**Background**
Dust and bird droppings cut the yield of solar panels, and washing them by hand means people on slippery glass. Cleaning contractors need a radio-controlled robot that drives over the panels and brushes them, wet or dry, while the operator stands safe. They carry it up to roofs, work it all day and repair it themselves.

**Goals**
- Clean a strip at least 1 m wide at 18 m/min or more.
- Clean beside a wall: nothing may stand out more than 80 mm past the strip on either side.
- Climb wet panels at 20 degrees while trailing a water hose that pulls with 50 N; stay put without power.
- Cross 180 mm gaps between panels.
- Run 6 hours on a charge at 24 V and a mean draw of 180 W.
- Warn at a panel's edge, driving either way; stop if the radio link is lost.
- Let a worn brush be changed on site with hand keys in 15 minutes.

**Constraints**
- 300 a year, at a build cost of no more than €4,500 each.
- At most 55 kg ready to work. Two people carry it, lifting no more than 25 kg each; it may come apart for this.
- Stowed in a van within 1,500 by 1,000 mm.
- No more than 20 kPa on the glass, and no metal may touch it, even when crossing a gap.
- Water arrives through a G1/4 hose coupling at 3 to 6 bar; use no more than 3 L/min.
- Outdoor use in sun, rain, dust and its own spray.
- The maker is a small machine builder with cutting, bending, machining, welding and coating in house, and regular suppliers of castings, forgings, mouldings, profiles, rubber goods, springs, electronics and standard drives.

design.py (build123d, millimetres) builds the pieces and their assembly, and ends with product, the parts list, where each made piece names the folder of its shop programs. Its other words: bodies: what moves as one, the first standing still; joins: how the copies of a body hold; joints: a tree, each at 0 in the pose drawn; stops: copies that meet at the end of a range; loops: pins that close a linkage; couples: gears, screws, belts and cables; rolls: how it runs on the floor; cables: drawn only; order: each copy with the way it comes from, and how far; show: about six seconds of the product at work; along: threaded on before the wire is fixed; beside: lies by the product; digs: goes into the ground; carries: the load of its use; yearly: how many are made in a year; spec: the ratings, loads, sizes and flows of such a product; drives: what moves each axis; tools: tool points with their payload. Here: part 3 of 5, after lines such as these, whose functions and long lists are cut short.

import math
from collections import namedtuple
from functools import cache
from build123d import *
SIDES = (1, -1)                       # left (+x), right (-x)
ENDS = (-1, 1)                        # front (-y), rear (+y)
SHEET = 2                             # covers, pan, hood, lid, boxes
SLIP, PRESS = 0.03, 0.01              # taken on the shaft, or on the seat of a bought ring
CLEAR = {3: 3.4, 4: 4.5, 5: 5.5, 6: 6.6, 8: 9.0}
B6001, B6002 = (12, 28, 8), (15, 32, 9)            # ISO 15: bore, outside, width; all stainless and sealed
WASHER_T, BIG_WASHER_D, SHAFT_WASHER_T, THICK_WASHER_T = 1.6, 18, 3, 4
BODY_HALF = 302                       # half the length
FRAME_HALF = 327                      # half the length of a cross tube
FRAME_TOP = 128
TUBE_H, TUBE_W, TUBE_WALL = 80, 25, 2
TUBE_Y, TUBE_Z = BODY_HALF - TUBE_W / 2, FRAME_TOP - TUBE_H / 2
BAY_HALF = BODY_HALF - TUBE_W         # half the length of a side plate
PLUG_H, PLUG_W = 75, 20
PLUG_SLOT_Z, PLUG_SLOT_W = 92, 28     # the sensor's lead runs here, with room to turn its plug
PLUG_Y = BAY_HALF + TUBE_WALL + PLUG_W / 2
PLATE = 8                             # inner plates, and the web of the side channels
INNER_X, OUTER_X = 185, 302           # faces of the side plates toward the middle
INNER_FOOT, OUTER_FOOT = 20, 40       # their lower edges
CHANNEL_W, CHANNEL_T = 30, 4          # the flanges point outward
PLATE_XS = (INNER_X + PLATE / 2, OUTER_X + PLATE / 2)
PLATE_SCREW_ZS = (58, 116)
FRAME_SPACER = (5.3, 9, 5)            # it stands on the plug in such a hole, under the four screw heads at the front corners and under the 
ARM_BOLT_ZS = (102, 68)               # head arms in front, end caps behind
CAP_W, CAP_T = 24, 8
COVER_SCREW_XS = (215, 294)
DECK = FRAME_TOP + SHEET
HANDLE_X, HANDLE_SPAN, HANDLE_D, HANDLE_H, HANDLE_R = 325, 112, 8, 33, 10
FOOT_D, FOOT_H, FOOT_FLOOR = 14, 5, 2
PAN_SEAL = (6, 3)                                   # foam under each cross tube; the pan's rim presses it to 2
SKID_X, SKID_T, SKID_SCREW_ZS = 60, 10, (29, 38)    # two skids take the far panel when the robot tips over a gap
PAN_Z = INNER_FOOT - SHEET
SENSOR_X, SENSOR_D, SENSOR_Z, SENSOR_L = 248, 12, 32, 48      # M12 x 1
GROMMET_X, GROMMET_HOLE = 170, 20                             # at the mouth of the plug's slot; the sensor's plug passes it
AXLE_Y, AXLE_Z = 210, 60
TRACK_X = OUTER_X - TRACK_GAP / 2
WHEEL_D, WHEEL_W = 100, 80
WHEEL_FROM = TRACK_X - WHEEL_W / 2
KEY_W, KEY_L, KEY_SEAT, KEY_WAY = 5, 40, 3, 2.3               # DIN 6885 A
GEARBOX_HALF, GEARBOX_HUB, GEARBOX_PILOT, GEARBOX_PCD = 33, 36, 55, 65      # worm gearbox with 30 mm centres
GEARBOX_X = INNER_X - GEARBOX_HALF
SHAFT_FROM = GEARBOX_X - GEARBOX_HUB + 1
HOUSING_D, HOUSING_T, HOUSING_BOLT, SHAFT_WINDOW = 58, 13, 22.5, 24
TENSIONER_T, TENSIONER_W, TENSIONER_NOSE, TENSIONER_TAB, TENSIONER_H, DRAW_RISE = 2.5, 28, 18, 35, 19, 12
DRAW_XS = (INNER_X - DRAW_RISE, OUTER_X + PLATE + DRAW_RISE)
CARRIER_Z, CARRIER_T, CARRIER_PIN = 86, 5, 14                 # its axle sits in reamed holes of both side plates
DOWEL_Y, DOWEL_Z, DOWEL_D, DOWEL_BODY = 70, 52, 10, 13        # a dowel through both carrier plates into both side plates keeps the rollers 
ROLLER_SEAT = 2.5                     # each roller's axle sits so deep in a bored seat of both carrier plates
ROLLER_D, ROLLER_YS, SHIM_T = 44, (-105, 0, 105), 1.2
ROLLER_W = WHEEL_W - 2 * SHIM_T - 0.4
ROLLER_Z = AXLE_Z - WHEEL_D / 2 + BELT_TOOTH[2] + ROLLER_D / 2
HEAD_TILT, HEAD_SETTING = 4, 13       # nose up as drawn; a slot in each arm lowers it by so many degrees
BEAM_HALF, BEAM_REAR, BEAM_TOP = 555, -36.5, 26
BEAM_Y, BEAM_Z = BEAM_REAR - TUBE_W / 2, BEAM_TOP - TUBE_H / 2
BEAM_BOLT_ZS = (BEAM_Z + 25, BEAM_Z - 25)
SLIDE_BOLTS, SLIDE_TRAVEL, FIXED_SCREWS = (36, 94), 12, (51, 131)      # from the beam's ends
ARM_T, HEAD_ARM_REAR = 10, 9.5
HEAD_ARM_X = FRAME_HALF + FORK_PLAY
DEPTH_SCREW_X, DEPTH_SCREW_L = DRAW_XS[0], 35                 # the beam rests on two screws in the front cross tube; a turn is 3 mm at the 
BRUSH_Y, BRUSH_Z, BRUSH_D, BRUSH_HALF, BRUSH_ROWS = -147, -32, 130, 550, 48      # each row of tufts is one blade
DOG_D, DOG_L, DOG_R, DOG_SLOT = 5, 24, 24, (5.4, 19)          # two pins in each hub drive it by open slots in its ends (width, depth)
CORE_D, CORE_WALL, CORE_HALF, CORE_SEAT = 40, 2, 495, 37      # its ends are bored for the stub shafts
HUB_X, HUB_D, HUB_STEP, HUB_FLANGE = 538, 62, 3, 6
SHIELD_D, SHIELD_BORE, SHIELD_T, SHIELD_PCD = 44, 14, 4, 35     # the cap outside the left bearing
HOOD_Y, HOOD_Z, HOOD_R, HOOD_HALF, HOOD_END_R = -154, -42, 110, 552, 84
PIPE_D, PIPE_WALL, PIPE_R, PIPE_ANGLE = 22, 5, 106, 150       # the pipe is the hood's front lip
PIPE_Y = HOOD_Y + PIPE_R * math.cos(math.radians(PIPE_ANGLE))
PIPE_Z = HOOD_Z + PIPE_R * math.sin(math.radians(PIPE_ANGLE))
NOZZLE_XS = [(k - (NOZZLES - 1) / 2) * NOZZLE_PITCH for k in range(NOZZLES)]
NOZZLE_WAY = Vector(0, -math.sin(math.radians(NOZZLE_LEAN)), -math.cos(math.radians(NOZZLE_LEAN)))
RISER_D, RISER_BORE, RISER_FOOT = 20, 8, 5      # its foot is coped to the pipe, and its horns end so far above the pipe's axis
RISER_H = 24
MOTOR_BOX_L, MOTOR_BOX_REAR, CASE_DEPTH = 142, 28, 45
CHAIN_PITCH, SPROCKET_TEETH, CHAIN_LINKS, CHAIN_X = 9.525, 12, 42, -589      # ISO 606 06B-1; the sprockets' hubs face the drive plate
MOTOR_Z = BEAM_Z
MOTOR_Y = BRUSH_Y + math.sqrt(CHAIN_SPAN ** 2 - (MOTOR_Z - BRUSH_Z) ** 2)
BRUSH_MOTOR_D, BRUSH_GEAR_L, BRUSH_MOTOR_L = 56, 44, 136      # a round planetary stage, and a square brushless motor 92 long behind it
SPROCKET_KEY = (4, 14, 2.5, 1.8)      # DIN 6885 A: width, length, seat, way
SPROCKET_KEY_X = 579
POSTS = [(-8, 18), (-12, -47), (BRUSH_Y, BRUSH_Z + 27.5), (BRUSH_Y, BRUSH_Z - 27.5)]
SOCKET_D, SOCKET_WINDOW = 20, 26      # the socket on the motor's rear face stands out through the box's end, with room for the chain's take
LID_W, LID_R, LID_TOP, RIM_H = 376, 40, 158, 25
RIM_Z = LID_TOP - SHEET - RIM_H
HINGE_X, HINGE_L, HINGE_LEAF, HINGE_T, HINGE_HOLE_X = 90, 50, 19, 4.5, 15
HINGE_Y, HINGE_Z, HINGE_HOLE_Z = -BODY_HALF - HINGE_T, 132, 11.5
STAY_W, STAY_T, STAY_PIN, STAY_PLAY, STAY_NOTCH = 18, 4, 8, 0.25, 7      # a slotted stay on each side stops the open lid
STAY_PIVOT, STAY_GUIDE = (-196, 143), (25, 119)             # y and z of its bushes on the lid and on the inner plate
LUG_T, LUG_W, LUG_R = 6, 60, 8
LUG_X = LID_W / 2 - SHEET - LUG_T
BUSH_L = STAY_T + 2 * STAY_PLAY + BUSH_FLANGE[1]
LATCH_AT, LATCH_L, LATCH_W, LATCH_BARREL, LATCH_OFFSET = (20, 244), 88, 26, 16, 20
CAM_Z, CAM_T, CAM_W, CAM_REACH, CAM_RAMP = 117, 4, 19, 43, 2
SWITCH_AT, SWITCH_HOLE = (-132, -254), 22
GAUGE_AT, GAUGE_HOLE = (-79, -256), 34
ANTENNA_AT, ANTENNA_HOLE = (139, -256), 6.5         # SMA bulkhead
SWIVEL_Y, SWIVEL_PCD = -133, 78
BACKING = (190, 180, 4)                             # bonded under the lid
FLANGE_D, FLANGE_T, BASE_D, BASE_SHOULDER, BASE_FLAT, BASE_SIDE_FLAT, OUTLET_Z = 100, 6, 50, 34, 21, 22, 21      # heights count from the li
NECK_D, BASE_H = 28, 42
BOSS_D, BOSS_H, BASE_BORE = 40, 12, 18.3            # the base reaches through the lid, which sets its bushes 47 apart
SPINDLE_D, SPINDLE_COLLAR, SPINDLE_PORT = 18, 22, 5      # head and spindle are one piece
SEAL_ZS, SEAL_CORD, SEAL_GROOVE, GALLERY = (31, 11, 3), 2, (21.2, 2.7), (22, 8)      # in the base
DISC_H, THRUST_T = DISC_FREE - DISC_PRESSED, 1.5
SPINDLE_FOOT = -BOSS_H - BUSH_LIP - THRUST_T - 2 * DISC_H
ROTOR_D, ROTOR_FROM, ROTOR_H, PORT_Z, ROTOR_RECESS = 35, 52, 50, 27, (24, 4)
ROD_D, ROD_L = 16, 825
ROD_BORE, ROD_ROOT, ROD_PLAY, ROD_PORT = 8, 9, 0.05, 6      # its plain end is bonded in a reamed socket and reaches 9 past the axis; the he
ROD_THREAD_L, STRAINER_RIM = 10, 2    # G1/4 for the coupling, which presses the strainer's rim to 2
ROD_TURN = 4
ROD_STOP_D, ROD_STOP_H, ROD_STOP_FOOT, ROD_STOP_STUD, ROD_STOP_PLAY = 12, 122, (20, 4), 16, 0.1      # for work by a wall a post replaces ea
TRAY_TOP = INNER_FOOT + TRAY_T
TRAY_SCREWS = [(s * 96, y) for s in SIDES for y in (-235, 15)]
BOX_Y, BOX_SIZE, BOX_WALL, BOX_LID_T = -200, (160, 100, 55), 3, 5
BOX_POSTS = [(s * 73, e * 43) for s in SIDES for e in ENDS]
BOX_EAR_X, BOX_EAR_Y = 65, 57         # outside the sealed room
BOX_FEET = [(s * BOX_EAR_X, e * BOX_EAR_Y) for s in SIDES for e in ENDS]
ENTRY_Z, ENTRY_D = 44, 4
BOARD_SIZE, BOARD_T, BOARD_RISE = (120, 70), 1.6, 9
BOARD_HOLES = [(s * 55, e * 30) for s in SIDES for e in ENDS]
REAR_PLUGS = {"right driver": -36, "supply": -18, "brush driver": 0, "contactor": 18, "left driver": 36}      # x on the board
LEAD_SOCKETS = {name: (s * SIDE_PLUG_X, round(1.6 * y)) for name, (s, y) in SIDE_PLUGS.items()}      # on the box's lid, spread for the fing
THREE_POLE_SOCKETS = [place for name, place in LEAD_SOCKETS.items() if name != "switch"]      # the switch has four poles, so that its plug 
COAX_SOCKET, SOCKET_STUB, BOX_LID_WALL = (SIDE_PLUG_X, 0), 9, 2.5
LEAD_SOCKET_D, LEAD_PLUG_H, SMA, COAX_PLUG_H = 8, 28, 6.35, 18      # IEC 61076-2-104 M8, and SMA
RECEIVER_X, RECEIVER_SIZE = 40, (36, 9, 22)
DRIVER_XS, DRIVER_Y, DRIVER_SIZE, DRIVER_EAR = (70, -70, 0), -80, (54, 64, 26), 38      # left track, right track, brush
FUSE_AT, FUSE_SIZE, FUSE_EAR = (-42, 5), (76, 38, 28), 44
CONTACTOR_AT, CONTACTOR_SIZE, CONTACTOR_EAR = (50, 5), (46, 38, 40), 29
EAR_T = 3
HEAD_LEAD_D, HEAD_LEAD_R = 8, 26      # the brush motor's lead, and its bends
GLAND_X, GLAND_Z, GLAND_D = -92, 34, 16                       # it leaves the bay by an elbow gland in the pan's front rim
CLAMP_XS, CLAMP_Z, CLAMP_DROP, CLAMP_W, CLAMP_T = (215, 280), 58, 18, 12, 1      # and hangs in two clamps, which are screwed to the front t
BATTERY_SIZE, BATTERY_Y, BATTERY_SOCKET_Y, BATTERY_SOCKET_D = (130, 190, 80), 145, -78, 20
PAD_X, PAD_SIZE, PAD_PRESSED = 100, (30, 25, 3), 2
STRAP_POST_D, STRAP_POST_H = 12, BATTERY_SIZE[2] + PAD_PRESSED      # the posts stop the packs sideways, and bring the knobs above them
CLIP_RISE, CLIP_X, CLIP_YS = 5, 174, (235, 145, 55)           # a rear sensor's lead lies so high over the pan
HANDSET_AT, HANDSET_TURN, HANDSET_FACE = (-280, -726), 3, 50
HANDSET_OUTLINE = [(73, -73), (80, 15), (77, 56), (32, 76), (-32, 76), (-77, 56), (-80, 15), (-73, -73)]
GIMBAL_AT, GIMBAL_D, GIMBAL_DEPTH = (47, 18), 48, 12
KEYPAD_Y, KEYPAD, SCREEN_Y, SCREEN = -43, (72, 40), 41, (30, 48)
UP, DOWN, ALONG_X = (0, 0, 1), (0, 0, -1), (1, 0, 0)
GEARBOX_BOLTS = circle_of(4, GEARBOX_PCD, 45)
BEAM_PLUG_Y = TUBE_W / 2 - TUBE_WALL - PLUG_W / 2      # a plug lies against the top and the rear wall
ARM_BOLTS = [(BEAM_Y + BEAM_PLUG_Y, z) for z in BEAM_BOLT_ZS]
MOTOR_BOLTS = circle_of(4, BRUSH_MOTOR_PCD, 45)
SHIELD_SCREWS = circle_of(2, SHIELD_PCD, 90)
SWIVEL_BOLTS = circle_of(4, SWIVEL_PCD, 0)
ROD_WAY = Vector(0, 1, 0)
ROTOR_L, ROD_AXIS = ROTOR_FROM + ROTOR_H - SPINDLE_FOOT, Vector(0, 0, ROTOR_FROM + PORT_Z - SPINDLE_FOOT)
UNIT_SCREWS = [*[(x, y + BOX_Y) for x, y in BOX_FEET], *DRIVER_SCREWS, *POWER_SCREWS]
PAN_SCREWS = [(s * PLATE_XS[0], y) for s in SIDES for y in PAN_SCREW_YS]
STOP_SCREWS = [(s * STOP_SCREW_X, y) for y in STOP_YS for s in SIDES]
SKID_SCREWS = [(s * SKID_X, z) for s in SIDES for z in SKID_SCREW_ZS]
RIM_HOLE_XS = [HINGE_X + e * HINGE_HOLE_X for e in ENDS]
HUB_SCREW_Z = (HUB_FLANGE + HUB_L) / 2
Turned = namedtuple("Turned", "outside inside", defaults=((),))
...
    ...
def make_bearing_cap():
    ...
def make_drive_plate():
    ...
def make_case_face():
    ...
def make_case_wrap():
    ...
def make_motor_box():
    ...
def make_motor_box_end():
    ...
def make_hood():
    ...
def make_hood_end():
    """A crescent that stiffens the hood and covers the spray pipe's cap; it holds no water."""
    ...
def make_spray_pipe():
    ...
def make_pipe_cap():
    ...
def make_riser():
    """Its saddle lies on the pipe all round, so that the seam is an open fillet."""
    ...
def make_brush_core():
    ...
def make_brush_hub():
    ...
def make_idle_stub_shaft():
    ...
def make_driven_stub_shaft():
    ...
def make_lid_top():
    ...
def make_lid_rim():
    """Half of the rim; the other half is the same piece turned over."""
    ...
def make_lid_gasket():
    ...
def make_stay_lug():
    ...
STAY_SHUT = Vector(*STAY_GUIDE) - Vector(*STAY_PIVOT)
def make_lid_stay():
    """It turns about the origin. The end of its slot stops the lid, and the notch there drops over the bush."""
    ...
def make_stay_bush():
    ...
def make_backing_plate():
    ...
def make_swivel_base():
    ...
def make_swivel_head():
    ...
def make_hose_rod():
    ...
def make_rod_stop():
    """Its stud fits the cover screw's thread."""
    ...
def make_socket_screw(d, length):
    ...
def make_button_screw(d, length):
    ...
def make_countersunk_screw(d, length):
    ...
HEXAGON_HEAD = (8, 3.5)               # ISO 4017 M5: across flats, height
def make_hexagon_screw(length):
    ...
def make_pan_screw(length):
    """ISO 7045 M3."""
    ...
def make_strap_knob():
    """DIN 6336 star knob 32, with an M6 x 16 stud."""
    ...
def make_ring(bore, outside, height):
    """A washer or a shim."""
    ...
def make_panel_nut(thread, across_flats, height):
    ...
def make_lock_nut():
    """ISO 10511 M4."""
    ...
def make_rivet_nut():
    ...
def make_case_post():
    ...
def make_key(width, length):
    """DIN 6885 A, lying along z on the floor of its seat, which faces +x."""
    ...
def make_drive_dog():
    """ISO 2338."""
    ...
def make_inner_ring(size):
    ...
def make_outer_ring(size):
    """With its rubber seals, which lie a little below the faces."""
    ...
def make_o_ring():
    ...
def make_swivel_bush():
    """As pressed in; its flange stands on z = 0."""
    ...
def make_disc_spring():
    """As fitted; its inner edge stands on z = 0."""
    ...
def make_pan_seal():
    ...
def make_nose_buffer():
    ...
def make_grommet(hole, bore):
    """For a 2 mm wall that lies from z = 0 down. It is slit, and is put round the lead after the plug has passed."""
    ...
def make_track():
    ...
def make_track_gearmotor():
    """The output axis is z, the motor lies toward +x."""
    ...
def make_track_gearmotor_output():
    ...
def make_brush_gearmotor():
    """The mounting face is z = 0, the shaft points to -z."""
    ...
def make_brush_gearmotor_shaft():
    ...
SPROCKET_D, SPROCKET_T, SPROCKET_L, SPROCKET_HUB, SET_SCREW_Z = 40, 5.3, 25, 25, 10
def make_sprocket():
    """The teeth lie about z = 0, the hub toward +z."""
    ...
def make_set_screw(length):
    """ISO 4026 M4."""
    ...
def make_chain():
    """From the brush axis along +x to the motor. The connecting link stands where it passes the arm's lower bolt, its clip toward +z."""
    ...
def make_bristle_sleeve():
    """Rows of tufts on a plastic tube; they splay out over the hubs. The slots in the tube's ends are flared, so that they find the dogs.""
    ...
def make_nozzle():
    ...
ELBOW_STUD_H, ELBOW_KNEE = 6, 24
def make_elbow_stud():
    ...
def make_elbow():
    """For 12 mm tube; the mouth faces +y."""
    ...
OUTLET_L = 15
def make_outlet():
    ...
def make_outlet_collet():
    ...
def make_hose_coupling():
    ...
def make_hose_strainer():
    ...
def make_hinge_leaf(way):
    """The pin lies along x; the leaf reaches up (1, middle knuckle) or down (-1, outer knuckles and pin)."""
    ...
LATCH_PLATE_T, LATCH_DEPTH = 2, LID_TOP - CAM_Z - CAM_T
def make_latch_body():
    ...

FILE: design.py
def make_latch_lever():
    with BuildPart() as lever:
        with BuildSketch(Plane.XY.offset(LATCH_PLATE_T)):
            with Locations((-LATCH_OFFSET + 4, 0)):
                SlotOverall(LATCH_L - 10, LATCH_W - 8)
        extrude(amount=2.5)
        chamfer(lever.edges().group_by(Axis.Z)[-1], 0.8)
        pegs([(0, 0, LATCH_PLATE_T)], 10, LATCH_DEPTH + LATCH_PLATE_T, DOWN)
        with Locations((0, 0, -LATCH_DEPTH)):
            Box(7, 7, CAM_T - 0.2, align=HANGING)
        pegs([(0, 0, -LATCH_DEPTH - CAM_T)], 4, 12, mode=Mode.SUBTRACT)
    return lever.part


def make_latch_cam():
    """Its flanks and tip slope, so that it draws the lid down onto the gasket."""
    with BuildPart() as cam:
        with BuildSketch():
            with Locations((0, (CAM_REACH - CAM_W / 2) / 2)):
                SlotOverall(CAM_REACH + CAM_W / 2, CAM_W, rotation=90)
        extrude(amount=CAM_T - CAM_RAMP)
        extrude(cam.faces().sort_by(Axis.Z)[-1], CAM_RAMP, taper=68)
        pegs([(0, 0, 0)], 14, CAM_T)
        Box(7.05, 7.05, CAM_T, align=ON_FLOOR, mode=Mode.SUBTRACT)
    return cam.part


LID_PART_DEPTH = 26                   # switch and gauge reach so far under the lid's face


def make_main_switch():
    with BuildPart() as switch:
        block((35, 35, 4), 3)
        chamfer(switch.edges().group_by(Axis.Z)[-1], 1.5)
        block((24, 24, 2), 2, (0, 0, 2), Mode.SUBTRACT)
        pegs([(0, 0, 0)], SWITCH_HOLE, LID_PART_DEPTH, DOWN)
    return switch.part


def make_switch_button():
    with BuildPart() as button:
        block((23.6, 23.6, 2.2), 2)
    return button.part


def make_charge_gauge():
    with BuildPart() as gauge:
        revolved([(0, 0.5), (16.5, 0.5), (16.5, 2), (19, 2), (20, 1), (20, 0), (GAUGE_HOLE / 2, 0), (GAUGE_HOLE / 2, -LID_PART_DEPTH), (0, -LID_PART_DEPTH)])
    return gauge.part


def make_gauge_glass():
    with BuildPart() as glass:
        Cylinder(16.4, 1.3, align=ON_FLOOR)
        Cylinder(3, 1.8, align=ON_FLOOR)
        block((16, 7, 1), 1, (0, -8.5, 1), Mode.SUBTRACT)
    return glass.part


ANTENNA_Z = 18


def make_antenna_base():
    with BuildPart() as base:
        pegs([(0, 0, -12)], SMA, 12 + ANTENNA_Z)
        hexagon(9, 0, 2)
        hexagon(8, 5, 7)
        block((8, 8, 8), 1.5, (0, 0, ANTENNA_Z - 4))
    return base.part


def make_antenna_whip():
    with BuildPart() as whip:
        revolved([(0, 0), (3, 0), (3, 3), (4, 4), (4, 18), (3, 39), (2, 41), (0, 41)])
    return whip.part


# ================================================================ bought: electrics
def ears(size, reach, way):
    """A foot plate with two screw holes, along x (0) or y (1)."""
    span = [size[0], size[1]]
    span[way] = 2 * reach + 11
    block((*span, EAR_T), 3)
    pegs([(e * reach * (1 - way), e * reach * way, 0) for e in ENDS], CLEAR[4], EAR_T, mode=Mode.SUBTRACT)


TERMINAL_H = 10
DRIVER_TERMINALS = {"supply": (-12, 24), "motor": (12, 24), "signal": (0, -24)}
FUSE_TERMINALS = {"left battery": (-10, 10), "right battery": (-28, 10), "contactor": (28, 10), "controller": (24, -10)}
CONTACTOR_TERMINALS = {"in": (4, 10), "coil": (-16, 10), "left driver": (15, -10), "brush driver": (0, -10), "right driver": (-15, -10)}
FUSES_AT, FUSE_COLLAR, FUSE_BEAD = (-12, -8), (39, 18, 4), 0.5


def terminals(places, z):
    for x, y in places:
        block((12, 12, TERMINAL_H), 1.5, (x, y, z))


def make_motor_driver():
    with BuildPart() as driver:
        block(DRIVER_SIZE, 2)
        ears(DRIVER_SIZE, DRIVER_EAR, 1)
        with Locations((0, 0, DRIVER_SIZE[2])):
            with GridLocations(1, 6, 1, 5):
                Box(DRIVER_SIZE[0], 3.5, 16, mode=Mode.SUBTRACT)
        terminals(DRIVER_TERMINALS.values(), DRIVER_SIZE[2])
    return driver.part


def make_fuse_block():
    with BuildPart() as fuses:
        block(FUSE_SIZE, 3)
        ears(FUSE_SIZE, FUSE_EAR, 0)
        terminals(FUSE_TERMINALS.values(), FUSE_SIZE[2])
        block(FUSE_COLLAR, 1, (*FUSES_AT, FUSE_SIZE[2]))
        block((FUSE_COLLAR[0] + 2 * FUSE_BEAD, FUSE_COLLAR[1] + 2 * FUSE_BEAD, 1), 1.5, (*FUSES_AT, FUSE_SIZE[2] + 2))
        with Locations((*FUSES_AT, FUSE_SIZE[2])):
            with GridLocations(10, 1, 4, 1):
                Box(5, 15, 8, align=ON_FLOOR)
    return fuses.part


def make_fuse_cover():
    """It snaps over the sealing bead of the collar round the fuses."""
    length, width, _ = FUSE_COLLAR
    with BuildPart() as cover:
        block((length + 3, width + 3, 11), 2.5)
        block((length + 0.1, width + 0.1, 9.5), 1, mode=Mode.SUBTRACT)
        block((length + 2 * FUSE_BEAD + 0.1, width + 2 * FUSE_BEAD + 0.1, 1.1), 1.5, (0, 0, 2), Mode.SUBTRACT)
    return cover.part

def make_contactor():
    with BuildPart() as contactor:
        block(CONTACTOR_SIZE, 4)
        ears(CONTACTOR_SIZE, CONTACTOR_EAR, 0)
        terminals(CONTACTOR_TERMINALS.values(), CONTACTOR_SIZE[2])
    return contactor.part


def make_battery():
    with BuildPart() as battery:
        block(BATTERY_SIZE, 6)
        fillet(battery.edges().group_by(Axis.Z)[-1], 4)
        for d, height in ((BATTERY_SOCKET_D + 4, 2), (BATTERY_SOCKET_D, 10)):
            pegs([(0, BATTERY_SOCKET_Y, BATTERY_SIZE[2])], d, height)
        block((80, 24, 12), 6, (0, 58, BATTERY_SIZE[2] - 12), Mode.SUBTRACT)
    return battery.part


def make_battery_pad():
    with BuildPart() as pad:
        block(PAD_SIZE, 2)
    return pad.part


def make_cable_clip():
    """The lead runs along y."""
    with BuildPart() as clip:
        block((16, 16, 1.2), 2)
        block((9.5, 8, 2 * CLIP_RISE), 1)
        pegs([(0, -8, CLIP_RISE)], 6.4, 16, (0, 1, 0), Mode.SUBTRACT)
        block((2, 16, CLIP_RISE), 0.5, (0, 0, CLIP_RISE), Mode.SUBTRACT)
    return clip.part


def make_control_box():
    length, width, height = BOX_SIZE
    with BuildPart() as box:
        block(BOX_SIZE, 6)
        block((length - 2 * BOX_WALL, width - 2 * BOX_WALL, height), 3, (0, 0, BOX_WALL), Mode.SUBTRACT)
        pegs([(x, y, BOX_WALL) for x, y in BOX_POSTS], 10, height - BOX_WALL)
        pegs([(x, y, BOX_WALL) for x, y in BOARD_HOLES], 7, BOARD_RISE - BOX_WALL)
        block((2 * BOX_EAR_X + 11, 2 * BOX_EAR_Y + 11, EAR_T), 3)
        entries = [(x, width / 2 - BOX_WALL, ENTRY_Z) for x in REAR_PLUGS.values()]
        pegs(entries, 10, BOX_WALL + 3, (0, 1, 0))
        pegs(entries, ENTRY_D, BOX_WALL + 3, (0, 1, 0), Mode.SUBTRACT)
        pegs([(x, y, height) for x, y in BOX_POSTS], 3, 9, DOWN, Mode.SUBTRACT)
        pegs([(x, y, BOARD_RISE) for x, y in BOARD_HOLES], 3, 7.5, DOWN, Mode.SUBTRACT)
        pegs([(x, y, 0) for x, y in BOX_FEET], CLEAR[4], EAR_T, mode=Mode.SUBTRACT)
    return box.part


def make_control_box_lid():
    with BuildPart() as lid:
        block((*BOX_SIZE[:2], BOX_LID_T), 6)
        block((BOX_SIZE[0] - 26, BOX_SIZE[1] - 2 * BOX_WALL, BOX_LID_T - BOX_LID_WALL), 3, mode=Mode.SUBTRACT)
        pegs([(x, y, 0) for x, y in BOX_POSTS], CLEAR[3], BOX_LID_T, mode=Mode.SUBTRACT)
        pegs([(x, y, 0) for x, y in LEAD_SOCKETS.values()], LEAD_SOCKET_D + 0.2, BOX_LID_T, mode=Mode.SUBTRACT)
        pegs([(*COAX_SOCKET, 0)], ANTENNA_HOLE, BOX_LID_T, mode=Mode.SUBTRACT)
    return lid.part


def make_lead_socket(d):
    """The panel's face is z = 0."""
    with BuildPart() as socket:
        Cylinder(d / 2, 2 * SOCKET_STUB)
        hexagon(round(d + 3), 0, 2.5)
    return socket.part


def make_lead_plug(d, height):
    with BuildPart() as plug:
        revolved([(d / 2, 3), (d / 2 + 1, 3), (d / 2 + 1, 12), (d / 2, 13), (d / 2, height - 4), (2.5, height), (0, height), (0, SOCKET_STUB), (d / 2, SOCKET_STUB)])
    return plug.part


def make_receiver():
    with BuildPart() as receiver:
        block(RECEIVER_SIZE, 1.5)
    return receiver.part


def make_edge_sensor():
    """It looks down from z = 0; its lock nut bears under the cross tube."""
    with BuildPart() as sensor:
        turned(Turned([(SENSOR_D - 1.5, 4), (SENSOR_D, SENSOR_L - 4), (9, SENSOR_L)]))
        hexagon(17, FRAME_TOP - TUBE_H - SENSOR_Z - 4, 4)
    return sensor.part


def make_head_socket():
    """Its flange sits on the motor; the outside of the motor box's end is z = 0."""
    foot = BRUSH_MOTOR_L - MOTOR_BOX_L - SHEET
    with BuildPart() as socket:
        block((SOCKET_D + 5, SOCKET_D + 5, 2.5), 2, (0, 0, foot))
        pegs([(0, 0, foot)], SOCKET_D, 10 - foot)
    return socket.part


GLAND_NOSE = 18                       # the straight after its bend


def make_lead_gland():
    """The panel's face is z = 0; the lead leaves along +x."""
    bore, r = HEAD_LEAD_D + 0.6, HEAD_LEAD_R
    with BuildPart() as gland:
        with BuildSketch():
            Circle(GLAND_D / 2 - 1)
        revolve(axis=Axis((r, 0, 0), (0, 1, 0)), revolution_arc=90)
        hexagon(20, 0, 3)
        pegs([(0, 0, 0)], GLAND_D, 9, DOWN)
        pegs([(r, 0, r)], GLAND_D, GLAND_NOSE, ALONG_X)
        with BuildSketch(Plane.YZ.offset(r + 4)):
            with Locations((0, r)):
                RegularPolygon(19 / 2, 6, major_radius=False)
        extrude(amount=GLAND_NOSE - 8)
        with BuildSketch():
            Circle(bore / 2)
        revolve(axis=Axis((r, 0, 0), (0, 1, 0)), revolution_arc=90, mode=Mode.SUBTRACT)
        pegs([(0, 0, 0)], bore, 9, DOWN, Mode.SUBTRACT)
        pegs([(r, 0, r)], bore, GLAND_NOSE, ALONG_X, Mode.SUBTRACT)
    return gland.part


def make_lead_clamp():
    """DIN 3016, with its rubber lining. Its screw is the z axis; the lead runs along x."""
    eye = (-CLAMP_W / 2, -CLAMP_DROP, CLAMP_T / 2)
    with BuildPart() as clamp:
        with BuildSketch():
            Circle(CLAMP_W / 2)
            Rectangle(CLAMP_W, CLAMP_DROP, align=(Align.CENTER, Align.MAX))
            round_holes([(0, 0)], 5.3)
        extrude(amount=CLAMP_T)
        pegs([eye], HEAD_LEAD_D + 4, CLAMP_W, ALONG_X)
        pegs([eye], HEAD_LEAD_D + 0.2, CLAMP_W, ALONG_X, Mode.SUBTRACT)
    return clamp.part


PLUG_OUTLET = (24, 27)                # the angled plug's lead leaves along +x at this x and z


def make_angled_plug(d):
    r = d / 2
    with BuildPart() as plug:
        revolved([(r, 3), (r + 2, 3), (r + 2, 15), (r + 0.5, 16), (r + 0.5, PLUG_OUTLET[1] + 7), (0, PLUG_OUTLET[1] + 7), (0, 10), (r, 10)])
        pegs([(0, 0, PLUG_OUTLET[1])], 12, PLUG_OUTLET[0], ALONG_X)
    return plug.part


# ================================================================ bought: handset
def make_handset():
    with BuildPart() as shell:
        with BuildSketch(Plane.XY.offset(12)) as plan:
            Polygon(*HANDSET_OUTLINE, align=None)
            fillet(plan.vertices(), 16)
        extrude(amount=HANDSET_FACE - 15)
        fillet(shell.edges().group_by(Axis.Z)[-1], 7)
        fillet(shell.edges().group_by(Axis.Z)[0], 5)
        with BuildSketch(Plane.XY.offset(HANDSET_FACE - 6)) as deck:
            Polygon((-73, -10), (-50, -12), (-42, -19), (42, -19), (50, -12), (73, -10), (75, 22), (72, 52), (30, 71), (-30, 71), (-72, 52), (-75, 22), align=None)
            fillet(deck.vertices(), 8)
        extrude(amount=6)
        chamfer(shell.edges().group_by(Axis.Z)[-1], 2)
        with BuildSketch(Plane.YZ.offset(43), Plane.YZ.offset(-67)) as grip:
            Polygon((-74, 0), (50, 0), (62, 20), (-69, 20), align=None)
            fillet(grip.vertices(), 4)
        extrude(amount=24)
        block((56, 22, 16), 7, (0, 73, 26))
        block((40, 4, 16), 1.5, (0, 78.5, 26), Mode.SUBTRACT)
        pegs([(s * GIMBAL_AT[0], GIMBAL_AT[1], HANDSET_FACE) for s in SIDES], GIMBAL_D, GIMBAL_DEPTH, DOWN, Mode.SUBTRACT)
        block((*KEYPAD, 5), 3, (0, KEYPAD_Y, HANDSET_FACE - 4), Mode.SUBTRACT)
        block((*SCREEN, 1), 5, (0, SCREEN_Y, HANDSET_FACE - 1), Mode.SUBTRACT)
        block((10, 3, 3), 1, (0, 5, HANDSET_FACE - 3), Mode.SUBTRACT)
        pegs([(67, -35, 28)], 7, 14, ALONG_X, Mode.SUBTRACT)
        block((10, 16, 9), 1, (48, -73, 22), Mode.SUBTRACT)
        block((76, 12, HANDSET_FACE), 3, (0, -75, 0), Mode.SUBTRACT)
    return shell.part


def make_handset_gimbal():
    with BuildPart() as gimbal:
        revolved([(0, 0), (GIMBAL_D / 2, 0), (GIMBAL_D / 2, GIMBAL_DEPTH - 1), (GIMBAL_D / 2 - 2, GIMBAL_DEPTH - 1), (GIMBAL_D / 2 - 7, 3), (0, 3)])
        block((30, 14, 6), 3, (0, 0, 2))
        revolved([(0, 3), (2, 3), (2, 18), (4, 19), (4, 29), (3, 30), (0, 30)])
    return gimbal.part


def make_handset_keypad():
    with BuildPart() as keypad:
        block((*KEYPAD, 1), 3)
        with Locations((0, 0, 1)):
            with GridLocations(10, 1, 4, 1):
                Box(7, 14, 1.5, align=ON_FLOOR)
        pegs([(s * 29, 0, 1) for s in SIDES], 9, 1.5)
    return keypad.part


def make_handset_screen():
    with BuildPart() as screen:
        block((*SCREEN, 1), 5)
    return screen.part


def make_handset_toggle():
    with BuildPart() as toggle:
        revolved([(0, 0), (4, 0), (4, 3), (1.5, 3), (2.2, 15), (1.2, 16), (0, 16)])
    return toggle.part


# ================================================================ where the copies stand
BACK, FORTH = (0, 1, 0), (0, -1, 0)
HEAD = Pos(0, -PLUG_Y, ARM_BOLT_ZS[0]) * Rot(-HEAD_TILT, 0, 0)
LID = Pos(0, 0, LID_TOP)
SWIVEL = LID * Pos(0, SWIVEL_Y, 0)
ROD_FRAME = SWIVEL * Pos(0, 0, SPINDLE_FOOT) * Rot(0, 0, -ROD_TURN)
HOSE_ROD = ROD_FRAME * at(ROD_AXIS - ROD_WAY * ROD_ROOT, ROD_WAY, ALONG_X)
LATCH = LID * Pos(*LATCH_AT)
PIPE = HEAD * Pos(0, PIPE_Y, PIPE_Z)
RISER_TOP = PIPE * Pos(0, 0, PIPE_D / 2 + RISER_H)
OUTLET = SWIVEL * at((0, -BASE_FLAT, OUTLET_Z), FORTH, ALONG_X)
ANTENNA = LID * Pos(*ANTENNA_AT) * Rot(0, 0, -8)
BOX = Pos(0, BOX_Y, TRAY_TOP)
BOX_LID = BOX * Pos(0, 0, BOX_SIZE[2] + BOX_LID_T)
RECEIVER_AT = (RECEIVER_X, BOX_Y - BOX_SIZE[1] / 2 + BOX_WALL + RECEIVER_SIZE[1] / 2, TRAY_TOP + 22)
GLAND = at((GLAND_X, -BAY_HALF - SHEET, GLAND_Z), FORTH, (-1, 0, 0))
SOCKET = HEAD * at((MOTOR_BOX_L + SHEET - BEAM_HALF, MOTOR_Y, MOTOR_Z), ALONG_X, DOWN)
SPACER_FACE = -PLUG_Y - PLUG_W / 2 - FRAME_SPACER[2]
CORNER_SCREWS = [at((s * PLATE_XS[1], SPACER_FACE, z), FORTH) for s in SIDES for z in PLATE_SCREW_ZS]
CLAMPS = [at((-x, SPACER_FACE, CLAMP_Z), FORTH, ALONG_X) for x in CLAMP_XS]
HANDSET = Pos(*HANDSET_AT) * Rot(0, 0, HANDSET_TURN)
CHAIN_WAY = (0, MOTOR_Y - BRUSH_Y, MOTOR_Z - BRUSH_Z)
NOZZLE_PLACES = [PIPE * at(Vector(x, 0, 0) + NOZZLE_WAY * PIPE_D / 2, NOZZLE_WAY, ALONG_X) for x in NOZZLE_XS]
STAY_WAY = (0, *tuple(STAY_SHUT.normalized())[:2])
HINGE_HOLE_XS = [s * x for s in SIDES for x in RIM_HOLE_XS]
TRACK_FACES = ((INNER_X, -1), (OUTER_X + PLATE, 1))      # the two outsides of a track unit: x, and which way they face


def plate(x, y=0, z=0):
    """A flat piece drawn in y and z, its underside at x."""
    return at((x, y, z), ALONG_X, BACK)


def plates(x, thickness):
    """Such a piece on each side, x from the middle."""
    return [plate(x), plate(-x - thickness)]


def outward(s, x, y, z, way=1):
    """On side s, x from the middle, with z pointing outward (or inward, way = -1)."""
    return at((s * x, y, z), (s * way, 0, 0), BACK)


def on_brush(s, x):
    return HEAD * at((s * x, BRUSH_Y, BRUSH_Z), (s, 0, 0), CHAIN_WAY)


def on_motor(x, way):
    return HEAD * at((x, MOTOR_Y, MOTOR_Z), (way, 0, 0), CHAIN_WAY)


def depth_stop(setting):
    """The y of a depth screw's head when the beam rests on its rim, with the head lowered by so many degrees."""
    tilt = math.radians(setting - HEAD_TILT)
    return (BEAM_REAR + (ARM_BOLT_ZS[0] - AXLE_Z) * math.sin(tilt) + HEXAGON_HEAD[0] / 2 * abs(math.sin(tilt))) / math.cos(tilt) - PLUG_Y


def battery_plug(s, side):
    """Its lead leaves toward its terminal on the fuse block."""
    x, y = s * BATTERY_SIZE[0] / 2, BATTERY_Y + BATTERY_SOCKET_Y
    way = Vector(*FUSE_AT) + Vector(*FUSE_TERMINALS[f"{side} battery"]) - Vector(x, y)
    return at((x, y, INNER_FOOT + BATTERY_SIZE[2]), UP, way)


TRACK_NAMES = ("left", "right")
BATTERY_PLUGS = [battery_plug(s, side) for s, side in zip(SIDES, TRACK_NAMES)]
DEPTH_SCREW_Y = depth_stop(0) + HEXAGON_HEAD[1]
STRAP_Z = INNER_FOOT + STRAP_POST_H
IDLER_BEARINGS = [outward(s, WHEEL_FROM + x, AXLE_Y, AXLE_Z) for s in SIDES for x in (0, WHEEL_W - B6002[2])]
ROLLER_BEARINGS = [outward(s, TRACK_X + e * ROLLER_W / 2, y, ROLLER_Z, -e) for s in SIDES for y in ROLLER_YS for e in ENDS]
DRIVE_BEARINGS = [outward(s, OUTER_X - HOUSING_T, -AXLE_Y, AXLE_Z) for s in SIDES]
BRUSH_BEARINGS = [on_brush(s, BEAM_HALF) for s in SIDES]
HUBS = [on_brush(s, HUB_X) for s in SIDES]
SPROCKETS = [on_brush(1, CHAIN_X), on_motor(CHAIN_X, 1)]
CASE_X = -BEAM_HALF - ARM_T
CLIPS = [Pos(s * CLIP_X, y, INNER_FOOT) for s in SIDES for y in CLIP_YS]

if __name__ == "__main__":
    tube_plug, inner_plate, end_cap, track_cover = make_tube_plug(), make_inner_plate(), make_end_cap(), make_track_cover()
    handle, handle_foot, battery_stop = make_handle(), make_handle_foot(), make_battery_stop()
    drive_wheel, idler_wheel, drive_shaft, housing, tensioner = make_drive_wheel(), make_idler_wheel(), make_drive_shaft(), make_bearing_housing(), make_tensioner()
    pan_skid, idler_spacer, idler_axle, road_roller, roller_axle = make_pan_skid(), make_idler_spacer(), make_idler_axle(), make_road_roller(), make_roller_axle()
    carrier_plate, carrier_axle, carrier_dowel, carrier_sleeve = make_carrier_plate(), make_carrier_axle(), make_carrier_dowel(), make_carrier_sleeve()
    pipe_cap, drive_dog, hub_screw, lead_clamp = make_pipe_cap(), make_drive_dog(), make_set_screw(6), make_lead_clamp()
    beam_plug, head_arm, hood_end, brush_hub, lid_rim = make_beam_plug(), make_head_arm(), make_hood_end(), make_brush_hub(), make_lid_rim()
    track, gearmotor, gearmotor_output, drive_key = make_track(), make_track_gearmotor(), make_track_gearmotor_output(), make_key(KEY_W, KEY_L)
    sprocket, set_screw, case_post, nose_buffer, nozzle, o_ring = make_sprocket(), make_set_screw(5), make_case_post(), make_nose_buffer(), make_nozzle(), make_o_ring()
    fixed_leaf, lid_leaf, rivet_nut, lock_nut, strap_post, strap_knob = make_hinge_leaf(-1), make_hinge_leaf(1), make_rivet_nut(), make_lock_nut(), make_strap_post(), make_strap_knob()
    battery, driver, sensor, grommet = make_battery(), make_motor_driver(), make_edge_sensor(), make_grommet(GROMMET_HOLE, 4)
    board_screw, box_lid_screw, gimbal, toggle = make_pan_screw(8), make_pan_screw(12), make_handset_gimbal(), make_handset_toggle()
    stay, stay_lug, stay_bush, battery_pad, cable_clip = make_lid_stay(), make_stay_lug(), make_stay_bush(), make_battery_pad(), make_cable_clip()
    swivel_bush, disc_spring, pan_seal, depth_screw, pack_plug = make_swivel_bush(), make_disc_spring(), make_pan_seal(), make_hexagon_screw(DEPTH_SCREW_L), make_angled_plug(BATTERY_SOCKET_D)
    lead_socket, lead_nut, lead_plug = make_lead_socket(LEAD_SOCKET_D), make_panel_nut(LEAD_SOCKET_D, 11, 2.5), make_lead_plug(LEAD_SOCKET_D, LEAD_PLUG_H)

    assembly = Compound(children=[
        Pos(0, -TUBE_Y) * make_front_cross_tube(),  # Front cross tube-1
        Pos(0, TUBE_Y) * Rot(0, 0, 180) * make_rear_cross_tube(),  # Rear cross tube-1
        *[Pos(0, e * PLUG_Y) * Rot(0, 0, 90 - 90 * s) * tube_plug for e in ENDS for s in SIDES],  # Tube plug
        *[Pos(s * SENSOR_X, e * PLUG_Y, SENSOR_Z) * sensor for e in ENDS for s in SIDES],  # Edge sensor
        *[at((s * GROMMET_X, e * BAY_HALF, PLUG_SLOT_Z), (0, -e, 0)) * grommet for e in ENDS for s in SIDES],  # Sensor grommet
        *[at((s * x, e * (PLUG_Y + PLUG_W / 2), z), (0, e, 0)) * make_socket_screw(5, 35) for e, xs in zip(ENDS, (PLATE_XS[:1], PLATE_XS)) for s in SIDES for x in xs for z in PLATE_SCREW_ZS],  # Frame screw
        *[p * Pos(0, 0, -FRAME_SPACER[2]) * make_ring(*FRAME_SPACER) for p in CORNER_SCREWS + CLAMPS],  # Frame spacer
        *[p * make_socket_screw(5, 40) for p in CORNER_SCREWS],  # Corner screw
        *[p * inner_plate for p in plates(INNER_X, PLATE)],  # Inner plate
        plate(OUTER_X) * make_left_side_channel(),  # Left side channel-1
        at((-OUTER_X, 0, 0), (-1, 0, 0), FORTH) * make_right_side_channel(),  # Right side channel-1
        *[at((s * FRAME_HALF, PLUG_Y, TUBE_Z), (s, 0, 0), (0, s, 0)) * end_cap for s in SIDES],  # End cap
        *[outward(s, FRAME_HALF + CAP_T, PLUG_Y, z) * make_countersunk_screw(6, 20) for s in SIDES for z in ARM_BOLT_ZS],  # Cap screw
        *[Pos(0, 0, FRAME_TOP) * Rot(0, 0, 90 - 90 * s) * track_cover for s in SIDES],  # Track cover
        *[Pos(s * x, e * PLUG_Y, DECK) * make_button_screw(5, 16) for s in SIDES for e in ENDS for x in (COVER_SCREW_XS if e < 0 else COVER_SCREW_XS[1:])],  # Cover screw
        *[Pos(s * COVER_SCREW_XS[0], PLUG_Y, DECK - ROD_STOP_STUD) * make_rod_stop() for s in SIDES],  # Rod stop
        *[Pos(s * HANDLE_X, e * HANDLE_SPAN / 2, DECK) * handle_foot for s in SIDES for e in ENDS],  # Handle foot
        *[Pos(s * HANDLE_X, 0, DECK + FOOT_FLOOR) * handle for s in SIDES],  # Handle
        *[at((s * HANDLE_X, e * HANDLE_SPAN / 2, FRAME_TOP - CHANNEL_T), DOWN) * make_button_screw(5, 16) for s in SIDES for e in ENDS],  # Handle screw
        Pos(0, 0, PAN_Z) * make_floor_pan(),  # Floor pan-1
        *[at((x, y, PAN_Z), DOWN) * make_button_screw(4, 12) for x, y in PAN_SCREWS],  # Pan screw
        *[Pos(0, e * (BAY_HALF + PAN_SEAL[0] / 2), FRAME_TOP - TUBE_H) * pan_seal for e in ENDS],  # Pan seal
        *[plate(s * SKID_X - SKID_T / 2) * pan_skid for s in SIDES],  # Pan skid
        *[at((x, -BAY_HALF, z), BACK) * make_button_screw(4, 16) for x, z in SKID_SCREWS],  # Skid screw
        *[at((s * DEPTH_SCREW_X, DEPTH_SCREW_Y, AXLE_Z), FORTH) * depth_screw for s in SIDES],  # Depth screw

        *[plate(s * GEARBOX_X, -AXLE_Y, AXLE_Z) * gearmotor for s in SIDES],  # Track gearmotor
        *[plate(s * GEARBOX_X, -AXLE_Y, AXLE_Z) * gearmotor_output for s in SIDES],  # Track gearmotor output
        *[outward(s, INNER_X + PLATE, y - AXLE_Y, z + AXLE_Z) * make_socket_screw(6, 20) for s in SIDES for y, z in GEARBOX_BOLTS],  # Gearbox screw
        *[outward(s, SHAFT_FROM, -AXLE_Y, AXLE_Z) * drive_shaft for s in SIDES],  # Drive shaft
        *[outward(s, SHAFT_FROM + z, d / 2 - KEY_SEAT - AXLE_Y, AXLE_Z) * drive_key for s in SIDES for d, z, *_ in DRIVE_KEYSEATS],  # Drive key
        *[outward(s, GEARBOX_X - GEARBOX_HUB, -AXLE_Y, AXLE_Z, -1) * make_ring(6.4, 17, SHAFT_WASHER_T) for s in SIDES],  # Shaft washer
        *[outward(s, GEARBOX_X - GEARBOX_HUB - SHAFT_WASHER_T, -AXLE_Y, AXLE_Z, -1) * make_button_screw(6, 16) for s in SIDES],  # Shaft screw
        *[outward(s, WHEEL_FROM, -AXLE_Y, AXLE_Z) * drive_wheel for s in SIDES],  # Drive wheel
        *[outward(s, WHEEL_FROM + WHEEL_W, -AXLE_Y, AXLE_Z) * make_ring(B6002[0] + 0.1, 21, DRIVE_SPACER_L) for s in SIDES],  # Drive spacer
        *[outward(s, OUTER_X - HOUSING_T, -AXLE_Y, AXLE_Z) * housing for s in SIDES],  # Bearing housing
        *[p * make_inner_ring(B6002) for p in DRIVE_BEARINGS],  # Drive bearing inner
        *[p * make_outer_ring(B6002) for p in DRIVE_BEARINGS],  # Drive bearing outer
        *[outward(s, OUTER_X + PLATE, e * HOUSING_BOLT - AXLE_Y, AXLE_Z) * make_ring(6.4, 12, WASHER_T) for s in SIDES for e in ENDS],  # Housing washer
        *[outward(s, OUTER_X + PLATE + WASHER_T, e * HOUSING_BOLT - AXLE_Y, AXLE_Z) * make_socket_screw(6, 20) for s in SIDES for e in ENDS],  # Housing screw
        *[outward(s, WHEEL_FROM, AXLE_Y, AXLE_Z) * idler_wheel for s in SIDES],  # Idler wheel
        *[p * make_inner_ring(B6002) for p in IDLER_BEARINGS],  # Idler bearing inner
        *[p * make_outer_ring(B6002) for p in IDLER_BEARINGS],  # Idler bearing outer
        *[outward(s, TRACK_X - AXLE_L / 2, AXLE_Y, AXLE_Z) * idler_axle for s in SIDES],  # Idler axle
        *[outward(s, TRACK_X + e * WHEEL_W / 2, AXLE_Y, AXLE_Z, e) * idler_spacer for s in SIDES for e in ENDS],  # Idler spacer
        *[outward(s, x, AXLE_Y, AXLE_Z, way) * tensioner for s in SIDES for x, way in TRACK_FACES],  # Tensioner
        *[outward(s, x + way * TENSIONER_T, AXLE_Y, AXLE_Z, way) * make_button_screw(8, 25) for s in SIDES for x, way in TRACK_FACES],  # Idler screw
        *[at((s * x, AXLE_Y + TENSIONER_TAB - TENSIONER_T, AXLE_Z), FORTH) * make_socket_screw(5, 50) for s in SIDES for x in DRAW_XS],  # Draw screw
        *[at((s * (TRACK_X + e * (WHEEL_W / 2 + CARRIER_T)), 0, 0), (-s * e, 0, 0), (0, -s * e, 0)) * carrier_plate for s in SIDES for e in ENDS],  # Carrier plate
        *[outward(s, TRACK_X - CARRIER_AXLE_L / 2, 0, CARRIER_Z) * carrier_axle for s in SIDES],  # Carrier axle
        *[outward(s, TRACK_X - DOWEL_L / 2, DOWEL_Y, DOWEL_Z) * carrier_dowel for s in SIDES],  # Carrier dowel
        *[outward(s, TRACK_X + e * (WHEEL_W / 2 + CARRIER_T), 0, CARRIER_Z, e) * carrier_sleeve for s in SIDES for e in ENDS],  # Carrier sleeve
        *[outward(s, x, 0, CARRIER_Z, way) * make_ring(8.4, 21, THICK_WASHER_T) for s in SIDES for x, way in TRACK_FACES],  # Carrier washer
        *[outward(s, x + way * THICK_WASHER_T, 0, CARRIER_Z, way) * make_socket_screw(8, 20) for s in SIDES for x, way in TRACK_FACES],  # Carrier screw
        *[outward(s, TRACK_X - ROLLER_W / 2, y, ROLLER_Z) * road_roller for s in SIDES for y in ROLLER_YS],  # Road roller
        *[p * make_inner_ring(B6001) for p in ROLLER_BEARINGS],  # Roller bearing inner
        *[p * make_outer_ring(B6001) for p in ROLLER_BEARINGS],  # Roller bearing outer
        *[outward(s, WHEEL_FROM - ROLLER_SEAT, y, ROLLER_Z) * roller_axle for s in SIDES for y in ROLLER_YS],  # Roller axle
        *[outward(s, TRACK_X + e * ROLLER_W / 2, y, ROLLER_Z, e) * make_ring(12.1, 18, SHIM_T) for s in SIDES for y in ROLLER_YS for e in ENDS],  # Roller shim
        *[outward(s, TRACK_X + e * (WHEEL_W / 2 + CARRIER_T), y, ROLLER_Z, e) * make_button_screw(6, 12) for s in SIDES for e in ENDS for y in ROLLER_YS],  # Roller screw
        *[plate(s * TRACK_X, 0, AXLE_Z) * track for s in SIDES],  # Track

        HEAD * Pos(0, BEAM_Y, BEAM_Z) * make_head_beam(),  # Head beam-1
        HEAD * plate(0, HOOD_Y, HOOD_Z) * make_hood(),  # Hood-1
        *[HEAD * Pos(0, HOOD_Y, HOOD_Z) * p * hood_end for p in plates(HOOD_HALF, SHEET)],  # Hood end
        PIPE * make_spray_pipe(),  # Spray pipe-1
        *[PIPE * outward(s, HOOD_HALF, 0, 0, -1) * pipe_cap for s in SIDES],  # Pipe cap
        PIPE * Pos(0, 0, RISER_FOOT) * make_riser(),  # Riser-1
        *[p * nozzle for p in NOZZLE_PLACES],  # Nozzle
        RISER_TOP * make_elbow_stud(),  # Elbow stud-1
        RISER_TOP * Pos(0, 0, ELBOW_STUD_H) * make_elbow(),  # Elbow-1
        HEAD * plate(-BEAM_HALF) * make_motor_box(),  # Motor box-1
        HEAD * plate(MOTOR_BOX_L - BEAM_HALF) * make_motor_box_end(),  # Motor box end-1
        *[HEAD * Pos(s * BEAM_HALF, BEAM_Y + BEAM_PLUG_Y, BEAM_Z) * Rot(0, 0, 90 - 90 * s) * beam_plug for s in SIDES],  # Beam plug
        *[HEAD * Pos(BEAM_HALF - x, BEAM_Y + BEAM_PLUG_Y, BEAM_TOP) * make_ring(6.4, BIG_WASHER_D, WASHER_T) for x in SLIDE_BOLTS],  # Slide washer
        *[HEAD * Pos(BEAM_HALF - x, BEAM_Y + BEAM_PLUG_Y, BEAM_TOP + WASHER_T) * make_button_screw(6, 16) for x in SLIDE_BOLTS],  # Slide screw

        *[HEAD * Pos(x - BEAM_HALF, BEAM_Y + BEAM_PLUG_Y, BEAM_TOP) * make_button_screw(5, 12) for x in FIXED_SCREWS],  # Beam plug screw
        *[HEAD * p * head_arm for p in plates(HEAD_ARM_X, ARM_T)],  # Head arm
        *[HEAD * at((s * (HEAD_ARM_X + ARM_T / 2), BEAM_REAR - TUBE_WALL, z), FORTH) * make_socket_screw(5, 16) for s in SIDES for z in BEAM_BOLT_ZS],  # Head arm screw
        *[outward(s, HEAD_ARM_X + ARM_T, -PLUG_Y, z) * make_ring(6.4, 12, WASHER_T) for s in SIDES for z in ARM_BOLT_ZS],  # Head washer
        *[outward(s, HEAD_ARM_X + ARM_T + WASHER_T, -PLUG_Y, z) * make_socket_screw(6, 25) for s in SIDES for z in ARM_BOLT_ZS],  # Head bolt
        HEAD * plate(BEAM_HALF) * make_bearing_arm(),  # Bearing arm-1
        HEAD * plate(BEAM_HALF + ARM_T, BRUSH_Y, BRUSH_Z) * make_bearing_cap(),  # Bearing cap-1
        *[HEAD * plate(BEAM_HALF + ARM_T + SHIELD_T, BRUSH_Y + y, BRUSH_Z + z) * make_countersunk_screw(3, 10) for y, z in SHIELD_SCREWS],  # Bearing cap screw
        HEAD * plate(CASE_X) * make_drive_plate(),  # Drive plate-1
        *[HEAD * Pos(0, BRUSH_Y, BRUSH_Z) * p * nose_buffer for p in plates(BEAM_HALF, ARM_T)],  # Nose buffer
        *[HEAD * outward(s, BEAM_HALF + ARM_T, y, z) * make_ring(6.4, 12, WASHER_T) for s in SIDES for y, z in ARM_BOLTS],  # Arm washer
        *[HEAD * outward(s, BEAM_HALF + ARM_T + WASHER_T, y, z) * make_socket_screw(6, 25) for s in SIDES for y, z in ARM_BOLTS],  # Arm bolt
        *[p * make_inner_ring(B6001) for p in BRUSH_BEARINGS],  # Brush bearing inner
        *[p * make_outer_ring(B6001) for p in BRUSH_BEARINGS],  # Brush bearing outer
        on_brush(1, -CORE_HALF) * make_brush_core(),  # Brush core-1
        on_brush(1, 0) * make_bristle_sleeve(),  # Bristle sleeve-1
        *[p * brush_hub for p in HUBS],  # Brush hub
        *[p * at((STUB_FLAT_X + 6, 0, HUB_SCREW_Z), ALONG_X) * hub_screw for p in HUBS],  # Hub screw
        *[p * Pos(0, e * DOG_R, HUB_FLANGE - DOG_L) * drive_dog for p in HUBS for e in ENDS],  # Drive dog
        on_brush(1, STUB_FROM) * make_idle_stub_shaft(),  # Idle stub shaft-1
        on_brush(-1, STUB_FROM) * make_driven_stub_shaft(),  # Driven stub shaft-1
        on_brush(-1, SPROCKET_KEY_X) * Pos(B6001[0] / 2 - SPROCKET_KEY[2], 0, 0) * make_key(*SPROCKET_KEY[:2]),  # Sprocket key-1
        HEAD * plate(-BEAM_HALF, MOTOR_Y, MOTOR_Z) * make_brush_gearmotor(),  # Brush gearmotor-1
        on_motor(-BEAM_HALF, 1) * make_brush_gearmotor_shaft(),  # Brush gearmotor shaft-1
        SOCKET * make_head_socket(),  # Head socket-1
        SOCKET * make_angled_plug(SOCKET_D),  # Head plug-1
        *[HEAD * outward(-1, -CASE_X, MOTOR_Y + y, MOTOR_Z + z) * make_ring(5.3, 10, 1) for y, z in MOTOR_BOLTS],  # Brush motor washer
        *[HEAD * outward(-1, 1 - CASE_X, MOTOR_Y + y, MOTOR_Z + z) * make_hexagon_screw(20) for y, z in MOTOR_BOLTS],  # Brush motor screw
        *[p * sprocket for p in SPROCKETS],  # Sprocket
        *[p * at((0, (B6001[0] - SLIP) / 2 + 5, SET_SCREW_Z), BACK) * set_screw for p in SPROCKETS],  # Set screw
        SPROCKETS[0] * make_chain(),  # Chain-1
        *[HEAD * outward(-1, -CASE_X, y, z) * case_post for y, z in POSTS],  # Case post
        HEAD * plate(CASE_X - CASE_DEPTH) * make_case_wrap(),  # Case wrap-1
        HEAD * plate(CASE_X - CASE_DEPTH - SHEET) * make_case_face(),  # Case face-1
        *[HEAD * outward(-1, CASE_DEPTH + SHEET - CASE_X, y, z) * make_socket_screw(4, 10) for y, z in POSTS],  # Case screw

        Pos(0, 0, FRAME_TOP) * make_lid_gasket(),  # Lid gasket-1
        LID * Pos(0, 0, -SHEET) * make_lid_top(),  # Lid top-1
        *[Pos(0, 0, RIM_Z + RIM_H / 2) * Rot(0, 90 - 90 * s, 0) * lid_rim for s in SIDES],  # Lid rim
        *[Pos(0, *STAY_PIVOT) * p * stay_lug for p in plates(LUG_X, LUG_T)],  # Stay lug
        *[at((s * (LUG_X - STAY_PLAY - STAY_T), *STAY_PIVOT), (s, 0, 0), STAY_WAY) * stay for s in SIDES],  # Lid stay
        *[outward(s, LUG_X, *place, -1) * stay_bush for place in (STAY_PIVOT, STAY_GUIDE) for s in SIDES],  # Stay bush
        *[outward(s, LUG_X, *STAY_GUIDE) * make_ring(5.3, 15, INNER_X - LUG_X) for s in SIDES],  # Stay spacer
        *[outward(s, LUG_X - BUSH_L, *STAY_PIVOT, -1) * make_button_screw(5, 12) for s in SIDES],  # Stay pivot screw
        *[outward(s, LUG_X - BUSH_L, *STAY_GUIDE, -1) * make_button_screw(5, 20) for s in SIDES],  # Stay guide screw
        *[Pos(s * HINGE_X, HINGE_Y, HINGE_Z) * fixed_leaf for s in SIDES],  # Hinge fixed leaf
        *[Pos(s * HINGE_X, HINGE_Y, HINGE_Z) * lid_leaf for s in SIDES],  # Hinge lid leaf
        *[at((x, -BODY_HALF, HINGE_Z - HINGE_HOLE_Z), FORTH) * rivet_nut for x in HINGE_HOLE_XS],  # Rivet nut
        *[at((x, HINGE_Y, HINGE_Z + e * HINGE_HOLE_Z), FORTH) * make_countersunk_screw(4, 12) for e in ENDS for x in HINGE_HOLE_XS],  # Hinge screw
        *[at((x, SHEET - BODY_HALF, HINGE_Z + HINGE_HOLE_Z), BACK) * lock_nut for x in HINGE_HOLE_XS],  # Hinge nut
        LATCH * make_latch_body(),  # Latch body-1
        LATCH * make_latch_lever(),  # Latch lever-1
        LATCH * at((0, 0, -SHEET), DOWN) * make_panel_nut(LATCH_BARREL, 21, 4),  # Latch nut-1
        Pos(*LATCH_AT, CAM_Z) * make_latch_cam(),  # Latch cam-1
        at((*LATCH_AT, CAM_Z), DOWN) * make_ring(4.3, 12, 1),  # Cam washer-1
        at((*LATCH_AT, CAM_Z - 1), DOWN) * make_button_screw(4, 10),  # Cam screw-1
        LID * Pos(*SWITCH_AT) * make_main_switch(),  # Main switch-1
        LID * Pos(*SWITCH_AT, 2) * make_switch_button(),  # Switch button-1
        LID * at((*SWITCH_AT, -SHEET), DOWN) * make_panel_nut(SWITCH_HOLE, 26, 3),  # Switch nut-1
        LID * Pos(*GAUGE_AT) * make_charge_gauge(),  # Charge gauge-1
        LID * Pos(*GAUGE_AT, 0.5) * make_gauge_glass(),  # Gauge glass-1
        LID * at((*GAUGE_AT, -SHEET), DOWN) * make_panel_nut(GAUGE_HOLE, 39, 4),  # Gauge nut-1
        ANTENNA * make_antenna_base(),  # Antenna base-1
        ANTENNA * at((0, 4, ANTENNA_Z), BACK) * make_antenna_whip(),  # Antenna whip-1
        ANTENNA * at((0, 0, -SHEET), DOWN) * make_panel_nut(SMA, 9, 2),  # Antenna nut-1
        SWIVEL * Pos(0, 0, -SHEET - BACKING[2]) * make_backing_plate(),  # Backing plate-1
        SWIVEL * Pos(0, 0, -BOSS_H) * make_swivel_base(),  # Swivel base-1
        *[SWIVEL * at((x, y, -SHEET - BACKING[2]), DOWN) * make_socket_screw(5, 12) for x, y in SWIVEL_BOLTS],  # Swivel screw
        OUTLET * make_outlet(),  # Outlet-1
        OUTLET * Pos(0, 0, OUTLET_L) * make_outlet_collet(),  # Outlet collet-1
        *[SWIVEL * at((0, 0, z), way) * swivel_bush for z, way in ((BASE_H, UP), (-BOSS_H, DOWN))],  # Swivel bush
        *[SWIVEL * Pos(0, 0, z) * o_ring for z in SEAL_ZS],  # Swivel seal
        ROD_FRAME * make_swivel_head(),  # Swivel head-1
        ROD_FRAME * Pos(0, 0, 2 * DISC_H) * make_ring(SPINDLE_D + 0.1, 25, THRUST_T),  # Thrust washer-1
        *[ROD_FRAME * at((0, 0, z), way) * disc_spring for z, way in ((2 * DISC_H, DOWN), (0, UP))],  # Disc spring
        ROD_FRAME * Pos(0, 0, -THICK_WASHER_T) * make_ring(10.5, 25, THICK_WASHER_T),  # Spindle washer-1
        ROD_FRAME * at((0, 0, -THICK_WASHER_T), DOWN) * make_button_screw(10, 16),  # Spindle screw-1
        ROD_FRAME * Pos(0, 0, ROTOR_L - ROTOR_RECESS[1]) * make_ring(5.3, 15, 1.2),  # Rod washer-1
        ROD_FRAME * Pos(0, 0, ROTOR_L - ROTOR_RECESS[1] + 1.2) * make_button_screw(5, 16),  # Rod screw-1
        HOSE_ROD * make_hose_rod(),  # Hose rod-1
        HOSE_ROD * Pos(0, 0, ROD_L) * make_hose_strainer(),  # Hose strainer-1
        HOSE_ROD * Pos(0, 0, ROD_L - ROD_THREAD_L) * make_hose_coupling(),  # Hose coupling-1

        Pos(0, 0, INNER_FOOT) * make_electrics_plate(),  # Electrics plate-1
        *[at((x, y, PAN_Z), DOWN) * make_button_screw(4, 8) for x, y in TRAY_SCREWS + STOP_SCREWS],  # Floor screw
        BOX * make_control_box(),  # Control box-1
        BOX * Pos(0, 0, BOARD_RISE) * make_controller_board(),  # Controller board-1
        *[BOX * Pos(x, y, BOARD_RISE + BOARD_T) * board_screw for x, y in BOARD_HOLES],  # Board screw
        Pos(*RECEIVER_AT) * make_receiver(),  # Receiver-1
        BOX * Pos(0, 0, BOX_SIZE[2]) * make_control_box_lid(),  # Control box lid-1
        *[BOX_LID * Pos(x, y) * box_lid_screw for x, y in BOX_POSTS],  # Box lid screw
        *[BOX_LID * Pos(x, y) * lead_socket for x, y in THREE_POLE_SOCKETS],  # Lead socket
        BOX_LID * Pos(*LEAD_SOCKETS["switch"]) * lead_socket,  # Four-pole socket-1
        *[BOX_LID * at((x, y, -BOX_LID_WALL), DOWN) * lead_nut for x, y in LEAD_SOCKETS.values()],  # Lead nut
        *[BOX_LID * Pos(x, y) * lead_plug for x, y in THREE_POLE_SOCKETS],  # Lead plug
        BOX_LID * Pos(*LEAD_SOCKETS["switch"]) * lead_plug,  # Four-pole plug-1
        BOX_LID * Pos(*COAX_SOCKET) * make_lead_socket(SMA),  # Coax socket-1
        BOX_LID * at((*COAX_SOCKET, -BOX_LID_WALL), DOWN) * make_panel_nut(SMA, 9, 2),  # Coax nut-1
        BOX_LID * Pos(*COAX_SOCKET) * make_lead_plug(SMA, COAX_PLUG_H),  # Coax plug-1
        *[Pos(x, DRIVER_Y, TRAY_TOP) * driver for x in DRIVER_XS],  # Motor driver
        Pos(*FUSE_AT, TRAY_TOP) * make_fuse_block(),  # Fuse block-1
        Pos(*FUSE_AT, TRAY_TOP) * Pos(*FUSES_AT, FUSE_SIZE[2]) * make_fuse_cover(),  # Fuse cover-1
        Pos(*CONTACTOR_AT, TRAY_TOP) * make_contactor(),  # Contactor-1
        *[Pos(x, y, TRAY_TOP + EAR_T) * make_socket_screw(4, 8) for x, y in UNIT_SCREWS],  # Unit screw
        GLAND * make_lead_gland(),  # Lead gland-1
        GLAND * at((0, 0, -SHEET), DOWN, ALONG_X) * make_panel_nut(GLAND_D, 19, 3),  # Gland nut-1
        *[p * lead_clamp for p in CLAMPS],  # Lead clamp
        *[p * Pos(0, 0, CLAMP_T) * make_button_screw(5, 16) for p in CLAMPS],  # Clamp screw
